We run tea counters where staff pour by hand all day, in front of guests. We want a six-axis collaborative robot arm with a gripper that picks up a pitcher, pours, and sets it down again.

1. Quantity: 800 a year. Factory cost aim: under €7,000 for arm and gripper, without the control cabinet.
2. Payload 3 kg at the tool face, gripper included, held anywhere in the reach. Reach 626 mm from the shoulder axis to the tool face.
3. Speed: 180°/s at base, shoulder and elbow, 220°/s at the three wrist axes. Travel: a full turn each way at the base and the last two axes, 175° each way at the others.
4. The tool returns to a taught point within ±0.1 mm.
5. The pitcher is porcelain, 350 ml, 170 g empty, 103 mm across its belly and 70 mm high, with handle and spout opposite each other. It is taken from above and must not be scratched. Touching parts must suit food.
6. The gripper comes off for washing with one hand tool, and goes back one way only.
7. Table: four M6 screws and two 5 mm dowels, all on a 110 mm circle. Tool face: ISO 9409-1-50-4-M6.
8. Supply: one cable from our cabinet with 48 V DC and CAN, 150 W in normal work. Air at 1 bar and vacuum are available under the table on a 4 mm hose.
9. If power fails at rest, the loaded arm holds, and the tool face sinks less than 30 mm.
10. It stops when it touches a person. A pause button and a status light sit on the arm near the tool.
11. Splashes and dust: IP54.
12. Mass with gripper and empty pitcher: at most 16 kg.
13. A faulty joint can be changed on site with hand tools.

# The design

## What 3 kg at 626 mm asks of each axis

I put the load's centre 150 mm beyond the tool face. The upper arm is 246 mm and the forearm 228 mm. The last two offsets, 117.5 and 105 mm, add √(117.5² + 105²) = 158 mm, so the tool face reaches 632 mm from the shoulder axis. The load's centre reaches 755 mm.

| Axis | Holding torque, arm level | Reducer, mean / peak | Motor × 101 × 0.7 |
|---|---|---|---|
| J1 base | none from weight | 51 / 70 N·m | 55 N·m |
| J2 shoulder | 22 load + about 30 own weight = 52 N·m | 51 / 70 | 55 |
| J3 elbow | about 26 N·m | 51 / 70 | 55 |
| J4 | about 9 N·m | 14 / 36 | 18 |
| J5 | about 8 N·m | 14 / 36 | 18 |
| J6 | 1.5 N·m, load 50 mm off centre | 14 / 36 | 18 |

The own weights are estimates, to be weighed. J2 is the tight one. J1's crossed rollers carry no torque from weight, but take a tilting moment of some 55 N·m. The supplier's rating has to cover that.

The upper arm is not limited by strength. At its 65 mm waist with a 3.5 mm wall, 52 N·m gives 52,000 / 9,870 mm³ = 5 MPa, against a fatigue strength of some 60 MPa for A356-T6.

## Two joint sizes, and a gear without backlash

| Choice | Taken | Rejected, and why |
|---|---|---|
| Joint sizes | three large, three small | All large: 0.7 kg more in each wrist joint adds about 10 N·m at J2. All small: the small motor's lasting 18 N·m cannot keep lifting the elbow's 26. |
| Gear | strain wave, 101:1 | Planetary: 3 arcminutes of backlash is 0.55 mm at 632 mm, against ±0.1 mm. |
| Housing | casting | Milled: a block of about 2.4 kg mostly becomes chips, and no cutter reaches the hollow round the motor. |
| Wires | through each joint's centre | Slip rings: cost and wear, for axes that never pass one turn each way. |
| Fingers | four | Two: the pitcher swings about the line between them. Three: at best 30° from a finger's middle to handle and spout, against 45° with four. |

A larger reducer at J2 would be 90 mm across, and the housing's nose is 85 mm. The smaller one's 51 N·m is a mean over the turning in a cycle, in which standing still does not count. Standing at full reach with full load, the reducer bears 52 N·m, under its peak of 70, and the motor gives 52 / 101 = 0.51 N·m of its lasting 0.78. The arm can therefore hold the load there, but must not keep moving there without relief: the controller works out J2's mean for each program and refuses one above 51 N·m.

The cost aim also decides that both sizes share one motor shaft, cable tube, encoder hub and brake solenoid. That makes 4,800 of each a year. Contact is sensed from motor current, without six torque sensors.

## Knowing the angle and holding it without power

A code ring on the motor shaft serves the motor. A 12 mm steel tube, fixed to the output and running back through the hollow shaft, turns a 19-bit absolute encoder. One step of it is 0.008 mm at 632 mm.

For the brake, a disc brake round the hollow shaft would add length and cost. Instead a small solenoid holds a pin out of a four-armed wheel on the motor shaft, and a spring drives the pin in when power goes. The wheel turns at most 90° before it is caught, which is 0.9° at the joint. With J2 to J5 all at their worst, the tool face sinks at most (632 + 386 + 158 + 105) × 0.0156 = 20 mm before the pins catch.

A pin that stopped the motor dead at speed would overload the gear. The wheel therefore slips between two washers: 2 × 0.35 × 89 N × 13.5 mm × 101 = 85 N·m in a large joint, and 33 N·m in a small one. The 85 N·m is 1.6 times what J2 holds. Caught after its 0.9° of fall, a fully loaded J2 can still slip 52 × 0.0156 / (85 − 52) = 0.025 rad, or 16 mm at the tool face, less what the gear's drag takes, and slip at J3 to J5 adds some 4 mm. That is too much, so we ask of the buyer's cabinet a capacitor buffer that keeps the 48 V up when the mains fail, at the line's peak of 10 A for 1.2 s, or 48 × 10 × 1.2 = 576 J. In that time the drives stop, which takes 0.9 s at most, set the pins and lower each joint gently onto its own, 0.9° in 0.2 s: without a fall nothing slips, and at most 20 mm remain. A pulled cable or a blown fuse would still give the whole sum; how much of it the drag takes has to be tested. So has whether the pin finds its gap at full speed. Six arms on the wheel would cut the whole sum to 27 mm; they are not in the model yet, and the pin's time to rise between them has to be worked out.

## Joints that come off from outside

A plain screwed flange would need access from inside, where the drive sits. Here M3 hexagon bolts stand loose in one face. The other flange has keyholes, passes over the heads and twists 11° onto a 3 mm dowel, and an M2 screw behind the dowel locks it. A 4 mm groove admits a 5.5 mm spanner.

Ten bolts at about 2 kN, friction 0.15 and 37 mm radius carry 111 N·m, above the brake's 85. Eight in a small joint carry 78, above 36.

O-rings seal these faces and gaskets seal the caps. A rubber band with a thin lip covers the bolts and seals the turning gap.

## A grip for porcelain with a handle and a spout

Rigid jaws would need padding and exact centring. Four silicone fingers curl inward at 1 bar and open under vacuum. They stand 90° apart, so handle and spout each fall between two of them. They reach 10 mm past the belly's widest point.

I estimate 6 N at each tip. With friction 0.5, that is 12 N against the full pitcher's 5.1 N.

Drilled galleries in a cross-shaped plate feed all four fingers. For washing, a cone-pointed M8 screw in a grooved steel stub releases the gripper in about two turns. A dowel off centre allows one position only. The air passage parts with the coupling, and a proximity sensor reports the stub.

## Pieces, materials and processes

| Pieces | Material | Process and what it asks |
|---|---|---|
| Housings, base, arm links | A356 | gravity die cast round sand cores; 3 to 4 mm main walls, seats machined |
| Output flanges | 7075-T6 | turned, drilled, milled |
| Caps | PC-ABS | injection moulded; draft, parted on the slanted rim |
| Motor shaft, cable tube | 42CrMo4 | turned from tempered tube, seats ground |
| Brake wheel, washers, encoder plates | spring steels | laser cut, flat |
| Coupling halves, cross plate, finger blocks | 6061-T6 | milled, anodised |
| Fingers | food-grade silicone | moulded; the core leaves through the neck |
| Gaskets | silicone | die cut |

Motors, reducers, bearings, encoders, solenoids, O-rings, lip seals and fittings are bought.

## Wires inside, hose outside

Two power wires and a CAN pair run from board to board. They are gripped on both sides of each axis. In the joints that make a full turn, 203 to 245 mm lies between the grips to share the twist.

The air hose and the sensor lead run outside, so they can be changed without opening a joint. Each axis needs a loop for its travel, and the wrist loops stand outside the arm's outline.

## Order of assembly and service

Each joint is built on the bench: stator, shaft, shield, brake hub, reducer, output flange, then brake, board and encoder from the rear. Hub and wave generator are pressed on with the shaft's other end on an anvil, so no force passes the bearings. The arm is built upward from the base, wired, and closed with caps and bands. To change a joint, cut the ties of hose and wires that cross it, take off the caps, unplug and unclip the wires, roll back the bands, take out the locking screws, loosen the bolts and untwist its two flanges.

## Check against the brief

The model that follows still has the short hose loops and four-armed brake wheels. It cannot be released before both are changed, nor be run on a cabinet without the buffer.

| Target | Verdict |
|---|---|
| Cost under €7,000 | not costed; castings, shared parts and current sensing serve it, but quotes must show it before release |
| Reach 626 mm | met, 632 mm |
| 3 kg held anywhere | met by the sum: standing at full reach, about 52 N·m against the reducer's 70; the motor's heat there is to be tested. Moving there without relief would pass the mean of 51, and the controller refuses it |
| 180 and 220°/s | motors allow 184 and 226°/s; to be tested under load. Missed at full reach, where the controller's 1.5 m/s at the tool leaves J1 and J2 at most about 135°/s, and less once it is lowered for contact; the buyer has yet to say whether that will do |
| Travel | missed at J2 over a flat table, which the elbow meets about 115° from upright, and at J3, where the folded wrist meets the shoulder at about 160°; the other axes have it, each alone, but miss it with the hose, which bends too tightly near the ends. There are no hard stops: the controller ends J2 at 110° and J3 at 155°, and keeps links apart near the ends of J3 and J4. Question to the buyer: is this enough at the counter? Full travel needs another layout of the arm: on a plinth the elbow, which swings in under the base, would meet the plinth |
| ±0.1 mm | to be tested |
| Pitcher grip | to be tested; soft, food-grade contact met |
| Gripper change | met, one key and one position |
| Table and tool face | met: four 6.6 mm and two 5 mm dowel holes on 110 mm; four M6 and a 6 mm dowel on 50 mm, 63 mm pilot |
| 48 V, CAN, air | met, one socket in the base and one 4 mm hose; 150 W to be tested. The valve under the table, which switches the air and reads the sensor, is not in the model; who supplies it must be agreed with the buyer |
| Sink under 30 mm | missed by the sum in the worst pose if the cable is pulled or the fuse blows: up to 20 mm until the pins catch, then up to 16 mm of slip at J2 and 4 mm at J3 to J5, 40 mm in all. The gear's drag takes part of it; to be tested. The brake wheels need six arms, which leave 27 mm. If the mains fail, the buffer in the cabinet leaves at most 20 mm |
| Stop on contact | not shown: moving down at full reach with 3 kg, J2 takes 0.4 s to stop from 1.5 m/s, about 0.3 m. The controller must lower that speed until the contact limits of ISO/TS 15066 are kept; to be worked out, then measured |
| Pause button and light | met, on the last joint's cap |
| IP54 | to be tested |
| 16 kg | met by estimate, 13.8 kg |
| Joint change | met, hand tools only |

The other weak spot is the hose. Near the ends of travel, most at J5 and J6, I estimate bends of 10 to 19 mm radius where 22 mm would suit daily work. The loops must be lengthened until no bend is under 22 mm, which has to be tried on the arm and makes them stand out further. Until then programs should stay clear of those ends.

design.py (build123d, millimetres) builds the pieces and their assembly, and ends with product, the parts list, where each made piece names the folder of its shop programs. Its other words: bodies: what moves as one, the first standing still; joins: how the copies of a body hold; joints: a tree, each at 0 in the pose drawn; holds_by: the pair that keeps a setting, or hand, or load; stops: copies that meet at the end of a range; couples: gears, screws, belts and cables; followers: pushed along until they touch; springs: their two ends; order: each copy with the way it comes from, and how far; show: about six seconds of the product at work; stands: false if it is held, hung or bolted down; mounted: what a wall, door or bench holds; limbs: a latch, tab or flap that bends as part of its piece; yearly: how many are made in a year; spec: the ratings, loads, sizes and flows of such a product; drives: what moves each axis; tools: tool points with their payload; unit: two parts of one bought reducer or screw; harnesses: wires and cables with their ends, holds and runs, cut to length. Part 1 of 4:

FILE: design.py
"""Six-axis collaborative arm, 3 kg and 626 mm, with a four-finger pneumatic gripper that pours tea."""

import math
from functools import cache
from types import SimpleNamespace

from build123d import *


# Axes
SHOULDER_HEIGHT, SHOULDER_OFFSET = 151, 115
UPPER_ARM, FOREARM = 246, 228
WRIST_OFFSET, TOOL_OFFSET = 117.5, 105
LEAN, FOLD, WRIST_PITCH, POUR, ROLL = 26, 94, 30, 14, -90
FULL_TURN, SWING = 360, 175  # travel each way of axes 1, 5 and 6, and of axes 2, 3 and 4

# Metric threads: pitch and clearance hole
PITCH = {1.6: 0.35, 2: 0.4, 3: 0.5, 4: 0.7, 5: 0.8, 6: 1, 7: 1, 8: 1.25}
CLEAR = {1.6: 1.8, 2: 2.4, 3: 3.4, 5: 5.5, 6: 6.6}
DRILL_POINT = 118
LEAD = 0.5  # lead-in chamfer
SLIP = 0.04  # play of a pilot, taken off the shaft
TIGHT = 0.04  # interference of a press fit

# Twist-off flange, measured from its mating face
SPIGOT_L, PLATE_T, GROOVE_TOP, LIP_TOP, NOSE_GAP, RIM_TOP = 4.5, 3.5, 7.5, 9.5, 10.5, 11.5
SEAL_CORD, SEAL_GROOVE_W, SEAL_GROOVE_DEEP, SEAL_Z = 1.5, 2, 1.15, -2
KEYHOLE_D, TWIST = 6.8, 11
BOLT_L, BOLT_WASHER_D, BOLT_WASHER_T = 10, 6, 0.5
PEG_D, PEG_L, PEG_PROUD, PEG_PLAY = 3, 8, 3, 0.02  # the dowel that clocks a flange and ends its twist
LOCK_D, LOCK_L, LOCK_THREAD, LOCK_SUNK = 2, 8, 9.2, 0.5  # the locating screw crosses the slot behind that dowel
SLIDE_RING_T, SLIDE_RING_W, SLIDE_RING_PLAY = 0.8, 4.8, 0.2
BAND_TOP = NOSE_GAP - SLIDE_RING_T
BAND_T, BAND_GAP = 1.7, 0.6  # the band's skirt hides the bolts, and its rim stays this far under the sliding ring
BAND_SEAT, BAND_STRETCH, BAND_WEB_Z, BAND_WEB_T, BAND_RIM_T = 4.5, 0.8, 6.4, 1.1, 0.9  # its heel is stretched 2 % onto a seat so far under the rim
# Its lip is drawn free. Bent back 0.7 (0.25 to 1.15 at the limits of rubber and metal) it presses with 6 N (3 to 9)
BAND_LIP_T, BAND_LIP_ROOT, BAND_LIP_TRACK, BAND_LIP_PRESS, BAND_LIP_ANGLE = 0.85, 0.9, 2.1, 0.7, 38
SEAT_T, SEAT_BORE_DEEP, SEAT_THREAD = 6, 6.2, 7.3  # the tapped side of the flange
RECESS_TOP, OUTPUT_SCREW_SEAT, HEAD_ROOM = 2.5, 4.5, 6

# Joint housing
WALL, CAN_WALL, DECK_T, CAST_ROUND, BLEND = 3, 3.5, 7, 3, 2.5
SHIELD_T, STATOR_LEDGE, END_TURN, TURN_ROOM_Z = 3, 1.5, 4, -5
LEAD_HOLE_D, LEAD_HOLE_Z = 8, -8  # way out for the motor's leads
PILLAR_AF, PILLAR_STUD, PILLAR_THREAD = 5, 6, 7
BOARD_ANGLES, CAP_ANGLES, BRAKE_ANGLE, HEAD_ANGLE = (40, 160, 280), (60, 180, 300), 110, 228
VENTS, VENT_W = ((189, 209), (247, 270)), 6  # openings in the deck round the motor

# Drive train, measured from the deck behind the motor
BEARING_BORE, BEARING_D, BEARING_W, BEARING_RACE = 17, 26, 5, 19.9  # 6803
JOURNAL_D = BEARING_BORE + 0.01  # m5
REAR_BEARING_Z, FRONT_BEARING_Z, BEARING_LIP_D = -7, -44, 23
SHIM_BORE, SHIM_T, END_PLAY = 22, 0.5, 0.03  # the shim is chosen for this play, and takes the wave generator's push
BEARING_LIP_Z = REAR_BEARING_Z + BEARING_W + SHIM_T + END_PLAY
SHAFT_BORE, SHAFT_END_D, SHAFT_SHOULDER_D, ROTOR_BORE, SHAFT_COLLAR_D = 13, 16, 19.5, 22, 24
CAM_FRONT, SHAFT_FRONT, CAM_SEAT, STACK_TOP, COLLAR_W, HUB_Z, SHAFT_REAR = -66, -63, -55, -10, 2.5, -1.5, 11
SHIELD_BOSS_D, SHIELD_FRONT, SHIELD_REAR, SHIELD_BORE = 31, -49, -38, 19
LIP_SEAL_D, LIP_SEAL_W, LIP_SEAL_Z = 23, 3, -48
TUBE_D, TUBE_BORE, TUBE_TOP, TUBE_PLAY = 12, 10, 31.5, 0.02
TUBE_COLLAR_D, TUBE_COLLAR_T, TUBE_FLAT, TUBE_FLAT_L = 15, 1.5, 5.7, 3.5
GROMMET_D, GROMMET_BORE, GROMMET_LIP, GROMMET_L = 13, 8, 1.2, 4

# Brake. Its clutch, from the deck upward: circlip, washer, star wheel between its linings, washer, wave spring, the hub's flange
HUB_D, HUB_FLATS, HUB_STEP_D, HUB_STEP_L, HUB_FLANGE_D = 20, 18.6, 24, 1.5, 32
CLIP_Z, CLIP_T, CLIP_GROOVE_D, CLIP_GROOVE_W = 0.4, 1.2, 19, 1.3  # DIN 471 for a 20 shaft
FRICTION_D, FRICTION_T, LINING_BORE, LINING_T = 32, 0.8, 22, 0.5
WAVES, WAVE_BORE, WAVE_H, WAVE_PRESS = 3, 24.4, 2, 0.1
STAR_T, STAR_TEETH, STAR_ROOT_W, STAR_TIP_W, STAR_GAP = 1.5, 4, 8, 3, 2
STAR_Z = CLIP_Z + CLIP_T + FRICTION_T + LINING_T
WAVE_Z = STAR_Z + STAR_T + LINING_T + FRICTION_T
HUB_FLANGE_Z = WAVE_Z + WAVE_H
PIN_D, PIN_L, PIN_HEAD_D, PIN_HEAD_T, PIN_STROKE, PIN_HOLE_D, PIN_HOLE_DEEP = 5, 11, 10, 2, 2.2, 5.2, 17
PIN_LIFT = 0.4  # left under the released pin's head, so that the plunger always closes on its pole
GUIDE_D, GUIDE_L, GUIDE_BOSS_W = 8, 8, 12  # the pin's hardened guide, a DIN 179 bush
SPRING_D, SPRING_WIRE, SPRING_COILS, SPRING_FREE = 4.4, 0.3, 5, 11  # 0.56 N with the pin in the star wheel, 1.07 N released
SPRING_L = PIN_HOLE_DEEP - PIN_L + PIN_LIFT
SOLENOID_W, SOLENOID_B, SOLENOID_L, SOLENOID_TOP, YOKE_T, COIL_D = 10, 12, 19, 25, 0.8, 9.8
CORE_D, CORE_Z, CORE_L, ROD_D = 5, 12, 10, 2  # the plunger; its rod only pushes on the pin's head, so the two need not be in line
BUSH_D, BUSH_L, BUSH_PITCH, BUSH_FLATS, BUSH_PLAY = 6, 5, 0.5, 5, 0.1  # the flats of its bush clock the solenoid in the plate
BUSH_NUT_AF, BUSH_NUT_T = 8, 2
SOLENOID_SPAN, SOLENOID_PLATE_W, SOLENOID_PLATE_T = 19, 9, 2

# Encoders and drive board
CODE_RING_Z, CODE_RING_D, CODE_RING_BORE, CODE_RING_T, CODE_RING_PCD = 10, 42, 22, 1, 27
HEAD_SPAN, HEAD_FOOT_T, HEAD_Z, HEAD_TOP = 12, 3, 11.8, 13.6
BOARD_Z, BOARD_T, BOARD_BORE, BOARD_GAP, BOARD_HOLE = 16, 1.6, 15, 1, 3.2
PLATE_PILLAR = 10
FLEX_Z = BOARD_Z + BOARD_T + PLATE_PILLAR
FLEX_T, FLEX_D, FLEX_RIM_BORE, FLEX_RING_D, FLEX_BORE, FLEX_SPOKE_W = 0.5, 39, 34.6, 23, 19, 6.5
LEAF_W, LEAF_ANGLE, LEAF_LUG_W, LEAF_PAD_D = 0.8, 28, 2.4, 4
ENCODER_D, ENCODER_T, ENCODER_HUB_D, ENCODER_PCD, ENCODER_SCREW_Z = 36, 7, 18, 29, 29.8
ENCODER_SCREWS, ENCODER_HOLE = 2, 2.2

# What holds the wires on both sides of each axis
CLAMP_BORE, BRAID_CLAMP_BORE, CLAMP_T, CLAMP_W, CLAMP_REACH, CLAMP_TURN = 2.6, 3.2, 0.8, 6, 7, 15  # P-clips
TIE_POST_ANGLE, TIE_POST_Z = 324, 21
TIE_BAR_W, TIE_BAR_T, TIE_BAR_Z, TIE_BAR_END = 5, 4, 19, 14  # cast in the base

# Caps
CAP_WALL, CAP_ROUND, CAP_DISH, CAP_DISH_W, CAP_WELL_D, DRAFT = 2, 4, 1.5, 3.5, 6, 1.5
CAP_PILLAR, CAP_PLAY, WELL_DRAFT = 20, 0.15, 0.6
GASKET_T, GASKET_GAP = 1.5, 1.2
LAMP_TOP, LAMP_TOP_D, LAMP_DISH, LAMP_DISH_W = 95, 75, 0.8, 1
LIGHT_D, LIGHT_FLANGE_D, LIGHT_Z, LIGHT_T, LIGHT_BOSS_D, LIGHT_PILOT_D = 50, 54, 91, 3.5, 5, 1.7
KEY_D, KEY_FLANGE_D, KEY_WALL, KEY_ROOF, KEY_STEM_D, KEY_STEM_Z, KEY_SQUEEZE = 30, 33, 1.5, 2.2, 3, 92.6, 0.5
LAMP_BOARD_D, LAMP_BOARD_TOP, LAMP_SCREW_SPAN, LAMP_HOLE = 50, 87, 41, 2.4


def joint_size(**sizes):
    """One of the two sizes of joint, with what follows from its main sizes."""
    j = SimpleNamespace(**sizes)
    j.nose_z = NOSE_GAP - j.out
    j.gear_z = LIP_TOP - j.out
    j.shoulder = j.gear_z + j.gear_l + SHIELD_T
    j.room_r = j.d / 2 - WALL
    j.can_r = j.stator_d / 2 + CAN_WALL
    j.pillar_r = j.room_r - 4.5
    j.cap_seat = j.deck + CAP_PILLAR
    j.pin_r = j.stator_d / 2 + 5
    j.head_r = j.pillar_r - 1
    j.seam_rise = j.d / 2 * math.tan(math.radians(j.slope))
    j.seam_plane = Pos(0, 0, j.seam) * Rot(0, -j.slope, 0)
    j.port_face = Pos(j.port, 0, 0) * Rot(0, 90, 0)
    j.brake_at = Rot(0, 0, BRAKE_ANGLE) * Pos(j.pin_r, 0, 0)
    j.head_at = Rot(0, 0, HEAD_ANGLE) * Pos(j.head_r, 0, 0)
    j.step = 360 / (j.bolts + 1)  # the dowel takes the first place on the bolt circle
    lock_angle = j.step / 2 + math.degrees((PEG_D + LOCK_D + 2 * PEG_PLAY) / j.pcd)
    j.lock_at = Rot(0, 0, lock_angle) * Pos(j.nose / 2, 0, PLATE_T / 2) * Rot(0, 90, 0)
    return j


LARGE = joint_size(
    name="Large", d=90, nose=85, out=67, port=48, seam=42, slope=8, top=61, top_d=87, deck=11,
    spigot=65, pcd=74, bolts=10,
    gear=17, gear_d=80, gear_l=26.5, ring_l=19, gear_pcd=74, gear_screws=12, gear_screw_l=30,
    spline_d=60, spline_pcd=54, spline_screws=16, cup_d=43,
    stator_d=60, shrink=0.07, stator_bore=35, stack=24, wave_t=0.41)
SMALL = joint_size(
    name="Small", d=80, nose=76, out=73, port=44.5, seam=39, slope=12, top=58, top_d=77, deck=5,
    spigot=56, pcd=65, bolts=8,
    gear=14, gear_d=70, gear_l=23.5, ring_l=16.5, gear_pcd=64, gear_screws=8, gear_screw_l=25,
    spline_d=50, spline_pcd=44, spline_screws=8, cup_d=36,
    stator_d=50, shrink=0.06, stator_bore=30, stack=14, wave_t=0.3)
RATIO = 101

# Base
BASE_D, BASE_H, BASE_RIM_H, BASE_NECK_Z, BASE_WALL, BASE_TURN = 129, SHOULDER_HEIGHT - LARGE.out, 14, 71, 4, 21
BASE_PCD, BASE_FOOT_T, BASE_POCKET_D, BASE_FOOT_BORE = 110, 12, 14, 84
BASE_DOWEL_D, BASE_DOWEL_DEEP = 5, 7  # two H7 holes for the dowels of the table
COVER_D, COVER_T, COVER_SUNK, COVER_PCD = 100, 1.5, 4, 92
INLET_Z, INLET_X, INLET_BOSS_D, INLET_BOSS_L, INLET_THREAD, INLET_PITCH = 30, 64, 26, 13, 16, 1.5
EARTH_R, EARTH_ANGLE, EARTH_Z, EARTH_LUG_W, EARTH_LUG_T = 35, 45, 14, 11, 8  # a cast lug for the earth screw, reached under the cover
EARTH_SPOT_D, EARTH_SPOT_DEEP, EARTH_RING_T, EARTH_SCREW_L, EARTH_WASHER_D, EARTH_WASHER_T = 12, 1, 0.8, 10, 8, 1  # its face is bare
SCOOP_Z, SCOOP_L, SCOOP_DEEP, SCOOP_ROUND = 33, 68, 3.5, 19  # the cast hollow that blends each bolt pocket into the cone

# Links
LINK_WALL, LINK_COLLAR = 3.5, 4
UPPER_ARM_L, UPPER_ARM_WAIST = UPPER_ARM - 2 * LARGE.port, 65
FOREARM_L, FOREARM_WAIST, FOREARM_WAIST_Z = FOREARM - SMALL.port, 60, 75
ELBOW_X, ELBOW_CROOK = WRIST_OFFSET - LARGE.out, 8  # the crook is the bend's inner radius
ELBOW_SECTIONS = (66, 68, 71, 75, 79.5, 83.5, 85)  # diameters at even steps round the bend
CROOK_X, CROOK_Z = ELBOW_SECTIONS[0] / 2 + ELBOW_CROOK, FOREARM_L - LARGE.nose / 2 - ELBOW_CROOK
ELBOW_FACE = Pos(ELBOW_X, 0, FOREARM_L) * Rot(0, 90, 0)
TIE_SECTION, TIE_W, TIE_T, TIE_HEAD = 1, 2.5, 1, 4.5
TIE_EYE_D, TIE_EYE_W, TIE_EYE_RISE = 7, 5, 6  # the saddle on a tie that grips hose and sensor lead
UPPER_ARM_TOP = Pos(0, 0, UPPER_ARM_L) * Rot(180, 0, 0)

# Tool end, measured from the flange's face; the flange is ISO 9409-1-50-4-M6
TOOL_END_L, TOOL_STEP_D, TOOL_STEP_L, TOOL_FLOOR = TOOL_OFFSET - SMALL.out, 72, 8, 12
ISO_PILOT_D, ISO_PILOT_L, ISO_RECESS_D, ISO_RECESS_DEEP, ISO_PCD, ISO_THREAD, DOWEL_D, DOWEL_DEEP = 63, 6.5, 31.5, 6.5, 50, 7.6, 6, 6.5
TOOL_SEAM_Z, TOOL_SEAM_W, TOOL_SEAM_DEEP = -11, 0.8, 0.4
TOOL_SEAT_TURN = 6  # takes the flange bolts between socket and buttons
TOOL_PORT_Z, SOCKET_ANGLE, BUTTON_ANGLES, SPOT_D, SPOT_DEEP = -21.5, 146, (270, 360), 14, 1
SOCKET_THREAD, BUTTON_THREAD, PORT_PITCH = 8, 10, 1
TOOL_BOARD_D, TOOL_BOARD_SPAN, TOOL_BOARD_TURN, TOOL_PILLAR, TOOL_TERMINAL_ANGLE = 54, 45, 25, 4, 45

# Tool coupling
COUPLING_D, COUPLING_SKIRT, COUPLING_SPLIT, COUPLING_END, PARTING_CHAMFER = 70, 1.5, 37, 54, 0.5
CUP_SKIRT, CUP_FLOOR, CUP_PILOT_D = 5.5, 3, 66  # the bright cup between flange and coupling
LUG_TOP, LUG_W, LUG_START, LUG_BLEND = 54, 30, 19, 10
STUB_D, STUB_BORE, STUB_END, STUB_HEAD_D, STUB_HEAD_Z, STUB_TOP = 24, 13, 9, 27, 49, 52
VEE_ROOT_D, VEE_ROOT_W, CONE_Z, CONE_L = 19, 2, 26, 20  # a 90 degree groove for the ISO 4027 cone of the clamp screw
CONE_DRAW = 0.4  # the groove lies this far ahead of the screw, whose cone so draws the halves onto the air seal
DOWEL_L, DOWEL_IN, KEY_R = 16, 6, 29  # the key dowel stands so far out that no screw well takes it
COUPLING_SCREW_SEAT, COUPLING_WELL_D = 10, 11
AIR_D, AIR_X, AIR_IN_Z, AIR_OUT_Z, AIR_THREAD, AIR_SEAL_D, AIR_SEAL_DEEP = 3, 44, 28, 47, 5.5, 7, 1.2  # passage and seal
SENSOR_Z, SENSOR_ANGLE, SENSOR_L, SENSOR_TAIL, SENSOR_GAP, SENSOR_PITCH = 12.5, -20, 26, 3, 0.6, 0.5
SENSOR_SPOT_D, SENSOR_SPOT_DEEP, SENSOR_NUT_AF, SENSOR_NUT_T = 12, 0.6, 8, 2.5
HOSE_CLIP_ANGLE, HOSE_CLIP_Z = -68, 14
ELBOW_RISE, ELBOW_REACH, ELBOW_D, ELBOW_TURNS = 15, 15, 11, (-50, -90)

# Gripper
DISC_D, DISC_T, DISC_PILOT_D = 74, 8, 30
POST_D, POST_L, POST_PCD, POST_PILOT_D, PILOT_L, POST_THREAD = 22, 50, 16, 10, 1.5, 8.5
CROSS_Z = COUPLING_END + DISC_T + POST_L
CROSS_R, CROSS_T, CROSS_ROUND, CROSS_CHAMFER, ARM_W, CORNER = 73, 13, 9, 2.5, 42, 3
ARM_ANGLES = (45, 135, 225, 315)
GALLERY_Z, GALLERY_DEEP, PLUG_THREAD, PLUG_L = 7.5, 70.5, 7, 5
FEED_Z, FEED_ANGLE, FEED_SPOT_D, FEED_SPOT_DEEP, POST_BORE, CROSSING_D = 8, 225, 10, 1.3, 4, 6  # the air comes through the post
BLOCK_T, BLOCK_L, BLOCK_CHAMFER, BLOCK_SCREW_SPAN, BLOCK_SCREW_SUNK, BLOCK_THREAD = 25, 29, 0.5, 35, 2.4, 8
BLOCK_R = CROSS_R - BLOCK_T / 2
NECK_T, NECK_W, NECK_ROUND, NECK_WALL, ROOT_LIP, ROOT_LIP_T, ROOT_SQUEEZE = 18, 26, 8, 2.5, 1.2, 3, 0.5
FINGER_L, FINGER_W, FINGER_TIP_W, FINGER_SPLAY, SOLE_EDGE, SOLE_ROUND = 62, 43, 36, 3, 7, 2.5
# Food-grade silicone of 70 Shore A. A web ties the sole to the bellows: at 1 bar it bulges 2.4 and the tip pushes 6 N, and the finger bears 3 bar
FINGER_WALL, FINGER_WEB = 2.7, 2
RIB_FIRST, RIB_PITCH, RIB_T, RIB_ROUND, RIB_CROWN, RIB_HEIGHTS = 8.5, 18, 16, 7, 18, (32, 35, 37)
SPINE_W, SPINE_H, FINGER_OPEN = 34, 23, 12
PITCHER_Z, PITCHER_H, PITCHER_D, PITCHER_BELLY, HANDLE_R, HANDLE_D = 173, 70, 103, 33, 23, 11


# Sketches and features that many pieces share

def polar(r, angle):
    return r * math.cos(math.radians(angle)), r * math.sin(math.radians(angle))


def circle_of(d, count, first=None):
    """Points of a bolt circle; the first lies half a step round unless it is given."""
    return [polar(d / 2, (180 / count if first is None else first) + k * 360 / count) for k in range(count)]


def pair(span):
    return [Pos(0, side * span / 2, 0) for side in (-1, 1)]


def radial(r, angle, z):
    """A place on a round wall, with its z pointing outward."""
    return Rot(0, 0, angle) * Pos(r, 0, z) * Rot(0, 90, 0)


def bow(run, rise):
    """Radius of an arc that starts level and rises so much over that run."""
    return (run ** 2 + rise ** 2) / (2 * rise)


def half_section(points, rounds=()):
    """A closed outline of (r, z) points; a third number is the radius of the arc that ends there, positive clockwise.
    rounds: (index of a point, fillet radius)."""
    with BuildSketch(Plane.XZ, mode=Mode.PRIVATE) as outline:
        with BuildLine():
            for start, end in zip(points, [*points[1:], points[0]]):
                if len(end) == 3:
                    RadiusArc(start[:2], end[:2], end[2])
                else:
                    Line(start[:2], end)
        make_face()
        for index, radius in rounds:
            fillet(outline.vertices().sort_by_distance((*points[index][:2], 0))[0], radius)
    return outline.sketch


def ring_section(bore, d, z0, z1, corner=0):
    return half_section([(bore / 2, z0), (d / 2, z0), (d / 2, z1), (bore / 2, z1)], [(k, corner) for k in range(4) if corner])


def ring(bore, d, z0, z1):
    with BuildPart() as part:
        revolve(ring_section(bore, d, z0, z1), Axis.Z)
    return part.part


def hole(at, d, depth, **more):
    """A hole that goes in along the -z of its place; depth is that of the full diameter."""
    return SimpleNamespace(**{"at": at, "d": d, "depth": depth, "tap": 0, "flat": False, "reamed": False, **more})


def tapped(at, size, thread, pitch=None, depth=None):
    pitch = pitch or PITCH[size]
    return hole(at, round(size - pitch, 2), depth or thread + 1.6 * pitch, tap=size, thread=thread, pitch=pitch)


def cut_holes(holes):
    for h in holes:
        point = 0 if h.flat else h.d / 2 / math.tan(math.radians(DRILL_POINT / 2))
        mouth = [(h.tap / 2, 0), (h.tap / 2, -h.thread), (h.d / 2, -h.thread)] if h.tap else [(h.d / 2, 0)]
        section = half_section([(0, 0), *mouth, (h.d / 2, -h.depth), (0, -h.depth - point)])
        revolve(h.at * section, h.at.z_axis, mode=Mode.SUBTRACT)


# Twist-off flange

def twist_profile(j):
    """Spigot with its O-ring groove, keyhole plate, spanner groove and the band's seat."""
    spigot, rim, root = (j.spigot - SLIP) / 2, j.nose / 2, j.spigot / 2 - SEAL_GROOVE_DEEP
    low, high = SEAL_Z - SEAL_GROOVE_W / 2, SEAL_Z + SEAL_GROOVE_W / 2
    return [(spigot - LEAD, -SPIGOT_L), (spigot, LEAD - SPIGOT_L), (spigot, low), (root, low), (root, high), (spigot, high),
            (spigot, 0), (rim, 0), (rim, PLATE_T), (j.spigot / 2, PLATE_T), (j.spigot / 2, GROOVE_TOP), (rim - BAND_SEAT, GROOVE_TOP)]


def bolt_circle(j, turn=0):
    return [polar(j.pcd / 2, (k + 1.5) * j.step + turn) for k in range(j.bolts)]


def peg_point(j, turn=0):
    return polar(j.pcd / 2, j.step / 2 + turn)


def keyholes(j):
    with BuildSketch(mode=Mode.PRIVATE) as sketch:
        for bolt, eye in zip(bolt_circle(j), bolt_circle(j, TWIST)):
            SlotCenterPoint((Vector(bolt) + Vector(eye)) / 2, eye, CLEAR[3])
            with Locations(eye):
                Circle(KEYHOLE_D / 2)
    return sketch.sketch


def peg_slot(j):
    """No bolt head passes this slot, so the flange goes on one way only; its end meets the dowel."""
    home, entry = Vector(peg_point(j, math.degrees((CLEAR[3] - PEG_D - 2 * PEG_PLAY) / j.pcd))), Vector(peg_point(j, TWIST))
    with BuildSketch(mode=Mode.PRIVATE) as sketch:
        SlotCenterPoint((home + entry) / 2, entry, CLEAR[3])
    return sketch.sketch


def lock_hole(j, face=Pos()):
    return tapped(face * j.lock_at, LOCK_D, LOCK_THREAD)


def cut_keyhole_plate(j, face=Pos()):
    for slots in (keyholes(j), peg_slot(j)):
        extrude(face * slots, PLATE_T, mode=Mode.SUBTRACT)
    cut_holes([lock_hole(j, face)])


def seat_bore(j):
    r = j.spigot / 2
    return half_section([(0, 0), (r + LEAD, 0), (r, -LEAD), (r, -SEAT_BORE_DEEP), (0, -SEAT_BORE_DEEP)])


def seat_holes(j, face):
    return [*(tapped(face * Pos(x, y, 0), 3, SEAT_THREAD) for x, y in bolt_circle(j)), hole(face * Pos(*peg_point(j)), PEG_D, SEAT_THREAD, reamed=True)]


# Joint housings

def housing_skin(j, stock=0):
    """Barrel and branch; stock lengthens the three ends."""
    r, far = j.d / 2, j.seam + j.seam_rise + 2 * WALL
    nose = [(0, j.nose_z - stock), (j.nose / 2, j.nose_z - stock)] + [(j.nose / 2, j.nose_z)] * bool(stock)
    with BuildPart() as skin:
        revolve(half_section([*nose, (r, 0, -bow(j.nose_z, r - j.nose / 2)), (r, far), (0, far)]).rotate(Axis.Z, 180), Axis.Z)
        with BuildSketch(Plane.YZ.rotated((90, 0, 0))):
            Circle(j.nose / 2)
        extrude(amount=j.port + stock)
        fillet(skin.edges().filter_by(GeomType.BSPLINE), BLEND)
        split(bisect_by=Plane(j.seam_plane).offset(stock), keep=Keep.BOTTOM)
    return skin.part


def turn_room(j):
    """The cast groove for the stator's end turns, from its ledge to the boss of the rear bearing."""
    r, boss, roof = j.stator_d / 2 - STATOR_LEDGE, SHIELD_BOSS_D / 2, j.deck + TURN_ROOM_Z
    return [(r, j.deck + STACK_TOP), (r, roof), (boss, roof), (boss, j.deck - DECK_T)]


def housing_bore(j):
    """Seats of reducer, stator and rear bearing, from the nose inward."""
    gear, stator, bearing = j.gear_d / 2, j.stator_d / 2, BEARING_D / 2
    ledge, floor, lip = j.deck + STACK_TOP, j.deck - DECK_T, j.deck + BEARING_LIP_Z
    return [(gear + LEAD, j.nose_z), (gear, j.nose_z + LEAD), (gear, j.shoulder), (stator + LEAD, j.shoulder), (stator, j.shoulder + LEAD),
            (stator, ledge), *turn_room(j), (bearing + LEAD, floor),
            (bearing, floor + LEAD), (bearing, lip), (BEARING_LIP_D / 2, lip), (BEARING_LIP_D / 2, j.deck)]


def housing_room(j, stock=0):
    """What the core leaves free: the branch, the jacket round the motor, the wire window and the room behind the deck."""
    jacket_floor, deck_under, deck_top = j.shoulder + DECK_T, j.deck - DECK_T, j.deck + stock
    with BuildPart() as room:
        with BuildSketch(Plane.YZ.rotated((90, 0, 0))):
            Circle(j.nose / 2 - CAN_WALL)
        extrude(amount=j.port - SEAT_T)
        split(bisect_by=Plane.XY.offset(jacket_floor))
        with BuildSketch(Plane.XY.offset(jacket_floor)):
            Circle(j.can_r)
        extrude(amount=deck_under - jacket_floor, mode=Mode.SUBTRACT)
        with Locations((j.can_r + LEAD, 0, deck_under)):
            Box(j.d, j.d, DECK_T, align=(Align.MAX, Align.CENTER, Align.MIN), mode=Mode.SUBTRACT)
        if stock:
            with BuildSketch(Plane.XY.offset(j.deck)):
                Circle(j.room_r)
                split(bisect_by=Plane.YZ.offset(j.can_r + LEAD), keep=Keep.BOTTOM)
            extrude(amount=stock, mode=Mode.SUBTRACT)
        revolve(ring_section(2 * j.can_r, 2 * j.room_r - 1, jacket_floor, deck_under, CAST_ROUND / 2).rotate(Axis.Z, 180), Axis.Z)
        far = j.seam + j.seam_rise + 3 * WALL
        revolve(half_section([(0, deck_top), (j.room_r, deck_top), (j.room_r, far), (0, far)]).rotate(Axis.Z, 180), Axis.Z)
        with BuildSketch(Plane.XY.offset(deck_top)):
            for start, end in VENTS:
                SlotArc(Edge.make_circle(j.pillar_r, start_angle=start + 4, end_angle=end - 4), VENT_W)
        extrude(amount=deck_under - deck_top - CAST_ROUND)
        with Locations(j.brake_at * Pos(0, 0, deck_top)):  # boss for the brake pin
            Box(4 * PIN_D, GUIDE_BOSS_W, PIN_HOLE_DEEP + CAN_WALL + stock, align=(Align.CENTER, Align.CENTER, Align.MAX), mode=Mode.SUBTRACT)
    return room.part


def housing_holes(j):
    deck, through = Pos(0, 0, j.deck), DECK_T + 1.2
    return [*(tapped(Pos(x, y, j.shoulder) * Rot(180, 0, 0), 3, through + 0.8) for x, y in circle_of(j.gear_pcd, j.gear_screws)),
            *(tapped(deck * Pos(*polar(j.pillar_r, a)), 3, through) for a in (*BOARD_ANGLES, *CAP_ANGLES, TIE_POST_ANGLE)),
            *(tapped(deck * j.brake_at * at, 3, through) for at in pair(SOLENOID_SPAN)),
            *(tapped(deck * j.head_at * at, 2, through) for at in pair(HEAD_SPAN)),
            hole(deck * j.brake_at, PIN_HOLE_D, PIN_HOLE_DEEP), hole(deck * j.brake_at, GUIDE_D, GUIDE_L + LEAD, reamed=True),
            hole(radial(j.can_r + 1, 0, j.deck + LEAD_HOLE_Z), LEAD_HOLE_D, CAN_WALL + STATOR_LEDGE + 2)]


def housing(j):
    skin, room = housing_skin(j), housing_room(j)
    with BuildPart() as part:
        add(skin)
        add(room, mode=Mode.SUBTRACT)
        revolve(half_section([(0, j.nose_z), *housing_bore(j), (0, j.deck)]), Axis.Z, mode=Mode.SUBTRACT)
        revolve(j.port_face * seat_bore(j), Axis.X, mode=Mode.SUBTRACT)
        cut_holes(seat_holes(j, j.port_face) + housing_holes(j))
    return part.part


def make_large_housing():
    return housing(LARGE)


def make_small_housing():
    return housing(SMALL)


# Caps

def cap_body(j, top, top_d, wall=0):
    """A cap's outside, or with wall the room in it, before the seam is cut."""
    low, high = j.cap_seat - LEAD, j.seam + j.seam_rise + GASKET_T + LEAD
    r, dish_r, crown = j.d / 2 - wall, j.pillar_r - 4, top - wall
    deep, wide, blends = (LAMP_DISH, LAMP_DISH_W, []) if top == LAMP_TOP else (CAP_DISH, CAP_DISH_W, [(4, CAP_ROUND - wall), (5, CAP_ROUND + wall)])
    return half_section([(0, low), (r + 0.15, low), (r - 0.2, high), (top_d / 2 - wall, crown), (dish_r, crown),
                         (dish_r - wide, crown - deep), (0, crown - deep)], [(2, 20), (3, CAP_ROUND - wall), *blends])


def cap_room(j, top, top_d):
    with BuildPart() as room:
        revolve(cap_body(j, top, top_d, CAP_WALL), Axis.Z)
        with BuildSketch(Plane.XY.offset(j.cap_seat - 2 * LEAD)):
            with PolarLocations(j.pillar_r + CAP_WELL_D / 2, 3, CAP_ANGLES[0]):
                SlotCenterToCenter(CAP_WELL_D, CAP_WELL_D + 1.2 * CAP_WALL)
        extrude(amount=top - j.cap_seat, taper=-WELL_DRAFT, mode=Mode.SUBTRACT)
    return room.part


def cap_wells(j, top):
    floor, flare = j.cap_seat + CAP_WALL, (top - j.cap_seat) * math.tan(math.radians(WELL_DRAFT))
    well = half_section([(0, j.cap_seat), (CLEAR[3] / 2, j.cap_seat), (CLEAR[3] / 2, floor), (CAP_WELL_D / 2, floor),
                         (CAP_WELL_D / 2 + flare, top + CAP_WALL), (0, top + CAP_WALL)])
    with BuildPart() as wells:
        for angle in CAP_ANGLES:
            at = Pos(*polar(j.pillar_r, angle))
            revolve(at * well, at.z_axis)
    return wells.part


def cap(j, top, top_d, window=0):
    """The three screw bosses reach down into the housing's bore, and take side loads there."""
    room, wells, foot, high = cap_room(j, top, top_d), cap_wells(j, top), j.room_r - CAP_PLAY, j.seam + j.seam_rise + GASKET_T
    with BuildPart() as part:
        revolve(cap_body(j, top, top_d), Axis.Z)
        split(bisect_by=Plane(j.seam_plane).offset(GASKET_GAP))
        revolve(half_section([(0, j.cap_seat), (foot - (high - j.cap_seat) * math.tan(math.radians(WELL_DRAFT)), j.cap_seat), (foot, high), (0, high)]), Axis.Z)
        add(room, mode=Mode.SUBTRACT)
        add(wells, mode=Mode.SUBTRACT)
        if window:
            Hole(window / 2, top)
    return part.part


def make_large_cap():
    return cap(LARGE, LARGE.top, LARGE.top_d)


def make_small_cap():
    return cap(SMALL, SMALL.top, SMALL.top_d)


def make_lamp_cap():
    return cap(SMALL, LAMP_TOP, LAMP_TOP_D, LIGHT_D)


def gasket_axes(j):
    """Half axes of the slanted rim, outside and inside."""
    return [(r / math.cos(math.radians(j.slope)), r) for r in (j.d / 2, j.room_r - 0.2)]


def gasket(j):
    outside, inside = gasket_axes(j)
    with BuildPart() as part:
        with BuildSketch():
            Ellipse(*outside)
            Ellipse(*inside, mode=Mode.SUBTRACT)
        extrude(amount=GASKET_T)
    return part.part


def make_large_gasket():
    return gasket(LARGE)


def make_small_gasket():
    return gasket(SMALL)


LIGHT_SEAT = LAMP_TOP - LAMP_DISH - CAP_WALL


def make_light_ring():
    top, r = LIGHT_Z + LIGHT_T, LIGHT_D / 2 - 0.1
    with BuildPart() as part:
        revolve(half_section([(KEY_D / 2, LIGHT_Z), (LIGHT_FLANGE_D / 2, LIGHT_Z), (LIGHT_FLANGE_D / 2 - 0.1, LIGHT_SEAT),
                              (r, LIGHT_SEAT), (r - 0.1, top), (KEY_D / 2 + 0.1, top)]), Axis.Z)
        with BuildSketch(Plane.XY.offset(LIGHT_Z)):
            with Locations(*pair(LAMP_SCREW_SPAN)):
                Circle(LIGHT_BOSS_D / 2)
        extrude(amount=LAMP_BOARD_TOP - LIGHT_Z, taper=DRAFT)
        cut_holes(hole(Pos(0, 0, LAMP_BOARD_TOP) * at * Rot(180, 0, 0), LIGHT_PILOT_D, 5.6, flat=True) for at in pair(LAMP_SCREW_SPAN))
    return part.part


def key_room():
    r, roof = KEY_D / 2 - KEY_WALL, LAMP_TOP - KEY_ROOF
    return [(0, KEY_STEM_Z), (KEY_STEM_D / 2, KEY_STEM_Z), (KEY_STEM_D / 2 + 0.2, roof), (r - 0.2, roof), (r, LAMP_BOARD_TOP)]


def make_pause_key():
    flange = LIGHT_Z + KEY_SQUEEZE
    with BuildPart() as part:
        revolve(half_section([*key_room(), (KEY_FLANGE_D / 2, LAMP_BOARD_TOP), (KEY_FLANGE_D / 2 - 0.1, flange), (KEY_D / 2 - 0.1, flange),
                              (KEY_D / 2 - 0.2, LAMP_TOP), (0, LAMP_TOP)], [(8, 1)]), Axis.Z)
    return part.part


# Output side of a joint

def flange_rim_r(j):
    return j.nose / 2 - SLIDE_RING_W - 2 * SLIDE_RING_PLAY


def flange_front(j):
    """The bore toward the reducer: pilot for the rigid ring and seat of the cable tube."""
    pilot, tube = j.spline_d / 2, TUBE_D / 2
    return [(pilot + LEAD, RIM_TOP), (pilot, RIM_TOP - LEAD), (pilot, LIP_TOP), (tube + LEAD, LIP_TOP), (tube, LIP_TOP - LEAD), (tube, RECESS_TOP)]


def flange_recess(j):
    r = j.spline_pcd / 2 - 5
    return [(r + LEAD, -SPIGOT_L), (r, LEAD - SPIGOT_L), (r, RECESS_TOP)]


def flange_holes(j):
    places = [Pos(x, y, -SPIGOT_L) * Rot(180, 0, 0) for x, y in circle_of(j.spline_pcd, j.spline_screws)]
    return [*(hole(at, HEAD_ROOM, SPIGOT_L + OUTPUT_SCREW_SEAT, flat=True) for at in places),
            *(hole(at, CLEAR[3], SPIGOT_L + LIP_TOP + LEAD) for at in places)]


def output_flange(j):
    rim, ledge = flange_rim_r(j), BAND_TOP - BAND_GAP
    with BuildPart() as part:
        revolve(half_section([*twist_profile(j), (j.nose / 2 - BAND_SEAT, ledge), (rim, ledge), (rim, RIM_TOP - LEAD), (rim - LEAD, RIM_TOP),
                              *flange_front(j), *flange_recess(j)[::-1]]), Axis.Z)
        cut_keyhole_plate(j)
        cut_holes(flange_holes(j))
    return part.part


def make_large_output_flange():
    return output_flange(LARGE)


def make_small_output_flange():
    return output_flange(SMALL)


def sliding_ring_sizes(j):
    d = j.nose - 2 * SLIDE_RING_PLAY
    return d - 2 * SLIDE_RING_W, d


def make_large_sliding_ring():
    return ring(*sliding_ring_sizes(LARGE), 0, SLIDE_RING_T)


def make_small_sliding_ring():
    return ring(*sliding_ring_sizes(SMALL), 0, SLIDE_RING_T)


def band(j):
    """Skirt, heel and a thin lip that leans outward, as on a V-ring: spray that passes the rim presses it on."""
    outer, heel, floor, rim = j.nose / 2, j.nose / 2 - BAND_SEAT - BAND_STRETCH, BAND_WEB_Z + BAND_WEB_T, BAND_TOP - BAND_GAP
    edge_r, edge_z, slope = outer - BAND_LIP_TRACK, BAND_TOP + BAND_LIP_PRESS, math.tan(math.radians(BAND_LIP_ANGLE))
    (out, down), hinge = polar(BAND_LIP_T, 90 - BAND_LIP_ANGLE), rim - 0.3
    root = edge_r - (edge_z - floor) / slope + BAND_LIP_ROOT / math.sin(math.radians(BAND_LIP_ANGLE))
    with BuildPart() as part:
        revolve(half_section([(outer - BAND_T, PLATE_T), (outer, PLATE_T), (outer, rim), (outer - BAND_RIM_T, rim), (outer - BAND_RIM_T - 0.1, floor),
                              (root, floor), (edge_r + out, edge_z - down), (edge_r, edge_z), (edge_r - (edge_z - hinge) / slope, hinge),
                              (heel + BAND_STRETCH, rim), (heel, rim), (heel, BAND_WEB_Z), (outer - BAND_T, BAND_WEB_Z)],
                             [(1, LEAD), (4, LEAD), (5, 0.3), (12, LEAD)]), Axis.Z)
    return part.part


def make_large_band():
    return band(LARGE)


def make_small_band():
    return band(SMALL)


TUBE_L, TUBE_SEAT_L = LARGE.out + LARGE.deck + TUBE_TOP - RECESS_TOP, LIP_TOP - RECESS_TOP


def tube_sides():
    """The outside, from the press seat and from the encoder's end, each up to the collar."""
    seat, r, collar, c = (TUBE_D + TIGHT) / 2, (TUBE_D - TUBE_PLAY) / 2, TUBE_COLLAR_D / 2, 0.3
    return ([(seat - c, 0), (seat, c), (seat, TUBE_SEAT_L), (collar, TUBE_SEAT_L)],
            [(r - c, TUBE_L), (r, TUBE_L - c), (r, TUBE_SEAT_L + TUBE_COLLAR_T), (collar, TUBE_SEAT_L + TUBE_COLLAR_T)])


def make_cable_tube():
    front, rear = tube_sides()
    with BuildPart() as part:
        revolve(half_section([(TUBE_BORE / 2, 0), *front, *rear[::-1], (TUBE_BORE / 2, TUBE_L)]).rotate(Axis.Z, 180), Axis.Z)
        with Locations((TUBE_FLAT, 0, TUBE_L)):  # for the encoder's set screw
            Box(TUBE_D, TUBE_D, TUBE_FLAT_L, align=(Align.MIN, Align.CENTER, Align.MAX), mode=Mode.SUBTRACT)
    return part.part


# Motor shaft and its front shield

def shield_bore():
    bearing, seal = BEARING_D / 2, LIP_SEAL_D / 2
    return [(bearing + LEAD, SHIELD_REAR), (bearing, SHIELD_REAR - LEAD), (bearing, FRONT_BEARING_Z), (seal + 0.3, FRONT_BEARING_Z),
            (seal, FRONT_BEARING_Z - 0.3), (seal, LIP_SEAL_Z), (SHIELD_BORE / 2, LIP_SEAL_Z), (SHIELD_BORE / 2, SHIELD_FRONT)]


def shield_sides(j):
    """The outside, from the front and from the rear, each up to the rim."""
    boss, rim, rear = SHIELD_BOSS_D / 2, (j.gear_d - SLIP) / 2, j.shoulder - j.deck
    return ([(boss - LEAD, SHIELD_FRONT), (boss, SHIELD_FRONT + LEAD), (boss, rear - SHIELD_T), (rim, rear - SHIELD_T)],
            [(boss, SHIELD_REAR), (boss, rear), (rim - LEAD, rear), (rim, rear - LEAD)])


def shield_holes(j):
    return [hole(Pos(x, y, j.shoulder - j.deck), CLEAR[3], SHIELD_T + LEAD) for x, y in circle_of(j.gear_pcd, j.gear_screws)]


def shield(j):
    front, rear = shield_sides(j)
    with BuildPart() as part:
        revolve(half_section([*front, *rear[::-1], *shield_bore()]), Axis.Z)
        cut_holes(shield_holes(j))
    return part.part


def make_large_shield():
    return shield(LARGE)


def make_small_shield():
    return shield(SMALL)


def shaft_sides():
    """The outside, from the front and from the rear, each up to the rotor's collar."""
    end, journal, shoulder = (SHAFT_END_D + TIGHT) / 2, JOURNAL_D / 2, SHAFT_SHOULDER_D / 2
    seat, collar, stop, c = (ROTOR_BORE - 0.1) / 2, SHAFT_COLLAR_D / 2, FRONT_BEARING_Z + BEARING_W, 0.3
    return ([(end - c, SHAFT_FRONT), (end, SHAFT_FRONT + c), (end, CAM_SEAT), (journal - 0.2, CAM_SEAT), (journal, CAM_SEAT + LEAD), (journal, stop),
             (shoulder, stop), (shoulder, stop + 2), (seat, stop + 4), (seat, STACK_TOP), (collar, STACK_TOP)],
            [(end - c, SHAFT_REAR), (end, SHAFT_REAR - c), (end, HUB_Z), (journal - 0.2, HUB_Z), (journal, HUB_Z - LEAD), (journal, REAR_BEARING_Z),
             (shoulder, REAR_BEARING_Z), (shoulder, STACK_TOP + COLLAR_W), (collar, STACK_TOP + COLLAR_W)])


def make_motor_shaft():
    front, rear = shaft_sides()
    with BuildPart() as part:
        revolve(half_section([(SHAFT_BORE / 2, SHAFT_FRONT), *front, *rear[::-1], (SHAFT_BORE / 2, SHAFT_REAR)]), Axis.Z)
    return part.part


# Brake and encoder mounts

def hub_holes():
    return [tapped(Pos(x, y, CODE_RING_Z), 1.6, CODE_RING_Z - HUB_FLANGE_Z + 0.8) for x, y in circle_of(CODE_RING_PCD, 3)]


def hub_sleeve():
    """The outside from the deck's end: the sleeve of the clutch, the step that centres the wave spring, and the flange."""
    r, step, step_z = HUB_D / 2, HUB_STEP_D / 2, HUB_FLANGE_Z - HUB_STEP_L
    return [(r - 0.3, HUB_Z), (r, HUB_Z + 0.3), (r, step_z), (step, step_z), (step, HUB_FLANGE_Z), (HUB_FLANGE_D / 2, HUB_FLANGE_Z)]


def make_encoder_hub():
    bore, pilot = SHAFT_END_D / 2, (CODE_RING_BORE - SLIP) / 2
    with BuildPart() as part:
        revolve(half_section([(bore, HUB_Z), *hub_sleeve(), (HUB_FLANGE_D / 2, CODE_RING_Z),
                              (pilot, CODE_RING_Z), (pilot, SHAFT_REAR - 0.3), (pilot - 0.3, SHAFT_REAR), (bore, SHAFT_REAR)]), Axis.Z)
        revolve(ring_section(CLIP_GROOVE_D, HUB_D + 1, CLIP_Z + CLIP_T - CLIP_GROOVE_W, CLIP_Z + CLIP_T), Axis.Z, mode=Mode.SUBTRACT)
        with BuildSketch(Plane.XY.offset(HUB_Z)):  # two flats drive the friction washers
            with Locations(*pair(HUB_FLATS + HUB_D)):
                Rectangle(HUB_D, HUB_D)
        extrude(amount=HUB_FLANGE_Z - HUB_STEP_L - HUB_Z, mode=Mode.SUBTRACT)
        cut_holes(hub_holes())
    return part.part


def make_friction_washer():
    with BuildSketch() as bore:
        Circle(HUB_D / 2 + 0.1)
        Rectangle(FRICTION_D, HUB_FLATS + 0.2, mode=Mode.INTERSECT)
    with BuildPart() as part:
        revolve(ring_section(SHAFT_END_D, FRICTION_D, 0, FRICTION_T), Axis.Z)
        extrude(bore.sketch, FRICTION_T, mode=Mode.SUBTRACT)
    return part.part


def star_wheel(j):
    """Four light, tapered arms: the pin has time to rise between them, and less than 0.2 J of the wheel's own to take."""
    root, tip = FRICTION_D / 2 - 1, j.pin_r - STAR_GAP
    with BuildPart() as part:
        with BuildSketch() as star:
            Circle(FRICTION_D / 2)
            with PolarLocations((root + tip) / 2, STAR_TEETH):
                Trapezoid(STAR_ROOT_W, tip - root, math.degrees(math.atan2(2 * (tip - root), STAR_ROOT_W - STAR_TIP_W)), rotation=-90)
            fillet([v for v in star.vertices() if math.hypot(v.X, v.Y) > tip], 0.8)
            fillet([v for v in star.vertices() if math.hypot(v.X, v.Y) < root + 2], 3)
            Circle(HUB_D / 2 + 0.15, mode=Mode.SUBTRACT)
        extrude(amount=STAR_T)
    return part.part


def make_large_star_wheel():
    return star_wheel(LARGE)


def make_small_star_wheel():
    return star_wheel(SMALL)


def brake_pin_profile():
    r = PIN_D / 2 - 0.03
    return [(r - 0.3, -PIN_L), (r, 0.3 - PIN_L), (r, -LEAD), (r + LEAD, 0), (PIN_HEAD_D / 2, 0), (PIN_HEAD_D / 2, PIN_HEAD_T)]


def make_brake_pin():
    with BuildPart() as part:
        revolve(half_section([(0, -PIN_L), *brake_pin_profile(), (0, PIN_HEAD_T)]), Axis.Z)
    return part.part


def make_brake_spring():
    return ring(SPRING_D - 2 * SPRING_WIRE, SPRING_D, 0, SPRING_L)


def bush_outline(play=0):
    with BuildSketch(mode=Mode.PRIVATE) as outline:
        Circle(BUSH_D / 2 + play)
        Rectangle(BUSH_FLATS + play, 2 * BUSH_D, mode=Mode.INTERSECT)
    return outline.sketch


def make_solenoid_plate():
    with BuildPart() as part:
        with BuildSketch():
            SlotOverall(SOLENOID_SPAN + 7, SOLENOID_PLATE_W, rotation=90)
            with Locations(*pair(SOLENOID_SPAN)):
                Circle(CLEAR[3] / 2, mode=Mode.SUBTRACT)
        extrude(amount=SOLENOID_PLATE_T)
        extrude(bush_outline(BUSH_PLAY), SOLENOID_PLATE_T, mode=Mode.SUBTRACT)
    return part.part


ENCODER_POINTS = circle_of(ENCODER_PCD, ENCODER_SCREWS, LEAF_ANGLE)


def flexible_plate(j):
    """The encoder hangs on a floating ring by two leaves, and that ring on the rim by two more at right angles:
    it follows the tube's run-out with some 45 N/mm, and cannot turn."""
    x, y = polar(ENCODER_PCD / 2, LEAF_ANGLE)
    with BuildPart() as part:
        with BuildSketch() as plate:
            Circle(FLEX_D / 2)
            with PolarLocations(j.pillar_r / 2, 3):
                SlotCenterToCenter(j.pillar_r, FLEX_SPOKE_W)
            fillet([v for v in plate.vertices() if math.hypot(v.X, v.Y) < FLEX_D / 2 + 1], 2)
            Circle(FLEX_RIM_BORE / 2, mode=Mode.SUBTRACT)
            Circle(FLEX_RING_D / 2)
            with PolarLocations(x, 4):
                Rectangle(LEAF_W, 2 * y)
                with Locations((LEAF_W / 2, -y)):
                    Rectangle(x / 2, LEAF_LUG_W, align=(Align.MAX, Align.CENTER))
            with PolarLocations(ENCODER_PCD / 2, 4, LEAF_ANGLE):
                Circle(LEAF_PAD_D / 2)
            with PolarLocations(FLEX_RIM_BORE / 2 - 1, 2, 90 + LEAF_ANGLE):  # two of the pads are part of the rim
                Rectangle(LEAF_PAD_D, LEAF_PAD_D - 1)
            Circle(FLEX_BORE / 2, mode=Mode.SUBTRACT)
            with PolarLocations(j.pillar_r, 3):
                Circle(CLEAR[3] / 2, mode=Mode.SUBTRACT)
            with Locations(*ENCODER_POINTS):
                Circle(ENCODER_HOLE / 2, mode=Mode.SUBTRACT)
        extrude(amount=FLEX_T)
    return part.part


def make_large_flexible_plate():
    return flexible_plate(LARGE)


def make_small_flexible_plate():
    return flexible_plate(SMALL)

# Circuit boards

def drive_board(j):
    outward = (Align.MIN, Align.CENTER)
    with BuildPart() as part:
        with BuildSketch():
            Circle(j.room_r - BOARD_GAP)
            Circle(BOARD_BORE / 2, mode=Mode.SUBTRACT)
            with Locations((j.can_r + LEAD, 0)):  # wire window
                Rectangle(j.d, j.d, align=outward, mode=Mode.SUBTRACT)
            with Locations(j.brake_at * Pos(-SOLENOID_W / 2 - BOARD_GAP, 0)):
                RectangleRounded(j.d, SOLENOID_SPAN + 9, 3, align=outward, mode=Mode.SUBTRACT)
            with Locations(*(Rot(0, 0, a) * Pos(j.pillar_r + PILLAR_AF, 0) for a in (*CAP_ANGLES, HEAD_ANGLE, TIE_POST_ANGLE))):
                SlotCenterToCenter(2 * PILLAR_AF, PILLAR_AF + 2.5 * BOARD_GAP, mode=Mode.SUBTRACT)
            with PolarLocations(j.pillar_r, 3, BOARD_ANGLES[0]):
                Circle(BOARD_HOLE / 2, mode=Mode.SUBTRACT)
        extrude(amount=BOARD_T)
    return part.part


def make_large_drive_board():
    return drive_board(LARGE)


def make_small_drive_board():
    return drive_board(SMALL)


def round_board(d, span, hole_d):
    with BuildPart() as part:
        with BuildSketch():
            Circle(d / 2)
            with Locations(*pair(span)):
                Circle(hole_d / 2, mode=Mode.SUBTRACT)
        extrude(amount=BOARD_T)
    return part.part


def make_tool_board():
    return round_board(TOOL_BOARD_D, TOOL_BOARD_SPAN, BOARD_HOLE)


def make_lamp_board():
    return round_board(LAMP_BOARD_D, LAMP_SCREW_SPAN, LAMP_HOLE)


# Base

BASE_TOP, INLET_AT = Pos(0, 0, BASE_H), radial(INLET_X, 90, INLET_Z)
EARTH_AT = Rot(0, 0, EARTH_ANGLE) * Pos(EARTH_R, 0, EARTH_Z) * Rot(180, 0, 0)


def base_skin(stock=0):
    neck, end = LARGE.nose / 2, SCOOP_ROUND - SCOOP_DEEP - 1
    flare = (BASE_D / 2 - neck) / (BASE_NECK_Z - BASE_RIM_H)
    scoop = half_section([(0, -SCOOP_L / 2), (end, -SCOOP_L / 2), (end, SCOOP_L / 2, -bow(SCOOP_L / 2, SCOOP_ROUND - end)), (0, SCOOP_L / 2)])
    scoop_at = Pos(BASE_D / 2 - flare * (SCOOP_Z - BASE_RIM_H), 0, SCOOP_Z) * Rot(0, -math.degrees(math.atan(flare)), 0) * Pos(SCOOP_ROUND - SCOOP_DEEP, 0, 0)
    with BuildPart() as skin:
        revolve(half_section([(0, -stock), (BASE_D / 2, -stock), (BASE_D / 2, BASE_RIM_H), (neck, BASE_NECK_Z), (neck, BASE_H + stock),
                              (0, BASE_H + stock)], [(2, 12), (3, 30)]), Axis.Z)
        for at in (Rot(0, 0, angle) * scoop_at for angle in range(45, 360, 90)):
            revolve(at * scoop, at.z_axis, mode=Mode.SUBTRACT)
        with BuildSketch(Plane(INLET_AT).offset(stock)):
            Circle(INLET_BOSS_D / 2)
        extrude(amount=-INLET_BOSS_D)
    return skin.part


def base_room():
    foot, neck = BASE_D / 2 - BASE_WALL, LARGE.nose / 2 - BASE_WALL + LEAD
    with BuildPart() as room:
        revolve(half_section([(0, BASE_FOOT_T), (foot + 1, BASE_FOOT_T), (neck, BASE_NECK_Z - 2), (neck, BASE_H - SEAT_T), (0, BASE_H - SEAT_T)],
                             [(1, CAST_ROUND), (2, 30), (3, CAST_ROUND / 2)]), Axis.Z)
        with BuildSketch():
            with Locations(*circle_of(BASE_PCD, 4)):
                Circle(BASE_POCKET_D / 2 + BASE_WALL)
        extrude(amount=BASE_H, mode=Mode.SUBTRACT)
        with BuildSketch(Plane(INLET_AT)):
            Circle(INLET_BOSS_D / 2)
        extrude(amount=-INLET_BOSS_L, mode=Mode.SUBTRACT)
        with BuildSketch(Plane.XY.offset(TIE_BAR_Z)):  # the socket's leads are tied to this bar, behind its head
            with Locations((0, TIE_BAR_END)):
                Rectangle(TIE_BAR_W, BASE_D / 2, align=(Align.CENTER, Align.MIN))
                RectangleRounded(2 * TIE_BAR_W, TIE_BAR_W, CAST_ROUND / 2, align=(Align.CENTER, Align.MIN))
        extrude(amount=TIE_BAR_T / 2, both=True, mode=Mode.SUBTRACT)
        with BuildSketch(Plane.XY.offset(EARTH_Z - EARTH_SPOT_DEEP)):
            with PolarLocations(EARTH_R + EARTH_LUG_W / 2, 1, EARTH_ANGLE):
                SlotCenterToCenter(EARTH_LUG_W, EARTH_LUG_W)
        extrude(amount=EARTH_SPOT_DEEP + EARTH_LUG_T, mode=Mode.SUBTRACT)
    return room.part


def base_pockets():
    with BuildSketch(Plane.XY.offset(BASE_FOOT_T), mode=Mode.PRIVATE) as pockets:
        with PolarLocations((BASE_PCD + BASE_POCKET_D) / 2, 4, 45):
            SlotCenterToCenter(BASE_POCKET_D, BASE_POCKET_D)
    return pockets.sketch


def base_foot_holes():
    under = Rot(180, 0, 0)
    return [*(hole(Pos(x, y, 0) * under, CLEAR[6], BASE_FOOT_T + 1) for x, y in circle_of(BASE_PCD, 4)),
            *(hole(Pos(x, y, 0) * under, BASE_DOWEL_D, BASE_DOWEL_DEEP, reamed=True) for x, y in circle_of(BASE_PCD, 2, 0)),
            *(tapped(Pos(x, y, COVER_SUNK) * under, 3, BASE_FOOT_T - COVER_SUNK + 1.2) for x, y in circle_of(COVER_PCD, 4, 0)),
            hole(EARTH_AT * Pos(0, 0, EARTH_SPOT_DEEP), EARTH_SPOT_D, EARTH_SPOT_DEEP, flat=True), tapped(EARTH_AT, 4, EARTH_LUG_T + 1.5)]


def inlet_hole():
    return tapped(INLET_AT, INLET_THREAD, INLET_BOSS_L + 2.2 * INLET_PITCH, INLET_PITCH)


def make_base():
    skin, room = base_skin(), base_room()
    with BuildPart() as part:
        add(skin)
        add(room, mode=Mode.SUBTRACT)
        revolve(half_section([(0, 0), (COVER_D / 2 + 0.3, 0), (COVER_D / 2 + 0.3, COVER_SUNK), (BASE_FOOT_BORE / 2, COVER_SUNK),
                              (BASE_FOOT_BORE / 2, BASE_FOOT_T), (0, BASE_FOOT_T)]), Axis.Z, mode=Mode.SUBTRACT)
        revolve(BASE_TOP * seat_bore(LARGE), Axis.Z, mode=Mode.SUBTRACT)
        extrude(base_pockets(), BASE_H, mode=Mode.SUBTRACT)
        cut_holes([*base_foot_holes(), *seat_holes(LARGE, BASE_TOP), inlet_hole()])
    return part.part


def make_base_cover():
    with BuildPart() as part:
        with BuildSketch():
            Circle(COVER_D / 2)
            with PolarLocations(COVER_PCD / 2, 4):
                Circle(CLEAR[3] / 2, mode=Mode.SUBTRACT)
        extrude(amount=COVER_T)
    return part.part


# Links

COLLAR_Z = NOSE_GAP + LINK_COLLAR


def link_end(j):
    """The outside of a link's flanged end, up to where its waist begins."""
    return [*twist_profile(j), (j.nose / 2 - BAND_SEAT, BAND_TOP), (j.nose / 2, BAND_TOP), (j.nose / 2, COLLAR_Z)]


def link_bore_r(j):
    return j.spigot / 2 - LINK_WALL - 1


def link_throat(j, start):
    """The cored inside of that end."""
    return [(link_bore_r(j), start), (link_bore_r(j), NOSE_GAP + 1), (j.nose / 2 - LINK_WALL - 2, COLLAR_Z + LINK_COLLAR + 2)]


def waisted(end, waist, corner=0):
    """Half section of the upper arm: one end, an arc through the waist, and that end upside down."""
    (r, z), far = end[-1], [(r, UPPER_ARM_L - z) for r, z in end[::-1]]
    return half_section([(0, end[0][1]), *end, (*far[0], bow(UPPER_ARM_L / 2 - z, r - waist / 2)), *far[1:], (0, far[-1][1])],
                        [(k, corner) for k in range(2, 2 * len(end)) if corner])


def make_upper_arm():
    with BuildPart() as part:
        revolve(waisted(link_end(LARGE), UPPER_ARM_WAIST), Axis.Z)
        revolve(waisted(link_throat(LARGE, -SPIGOT_L), UPPER_ARM_WAIST - 2 * LINK_WALL, CAST_ROUND), Axis.Z, mode=Mode.SUBTRACT)
        for face in (Pos(), UPPER_ARM_TOP):
            cut_keyhole_plate(LARGE, face)
    return part.part


def elbow_section(k):
    return Pos(CROOK_X, 0, CROOK_Z) * Rot(0, 90 * k / (len(ELBOW_SECTIONS) - 1), 0) * Pos(-ELBOW_CROOK - ELBOW_SECTIONS[k] / 2, 0, 0)
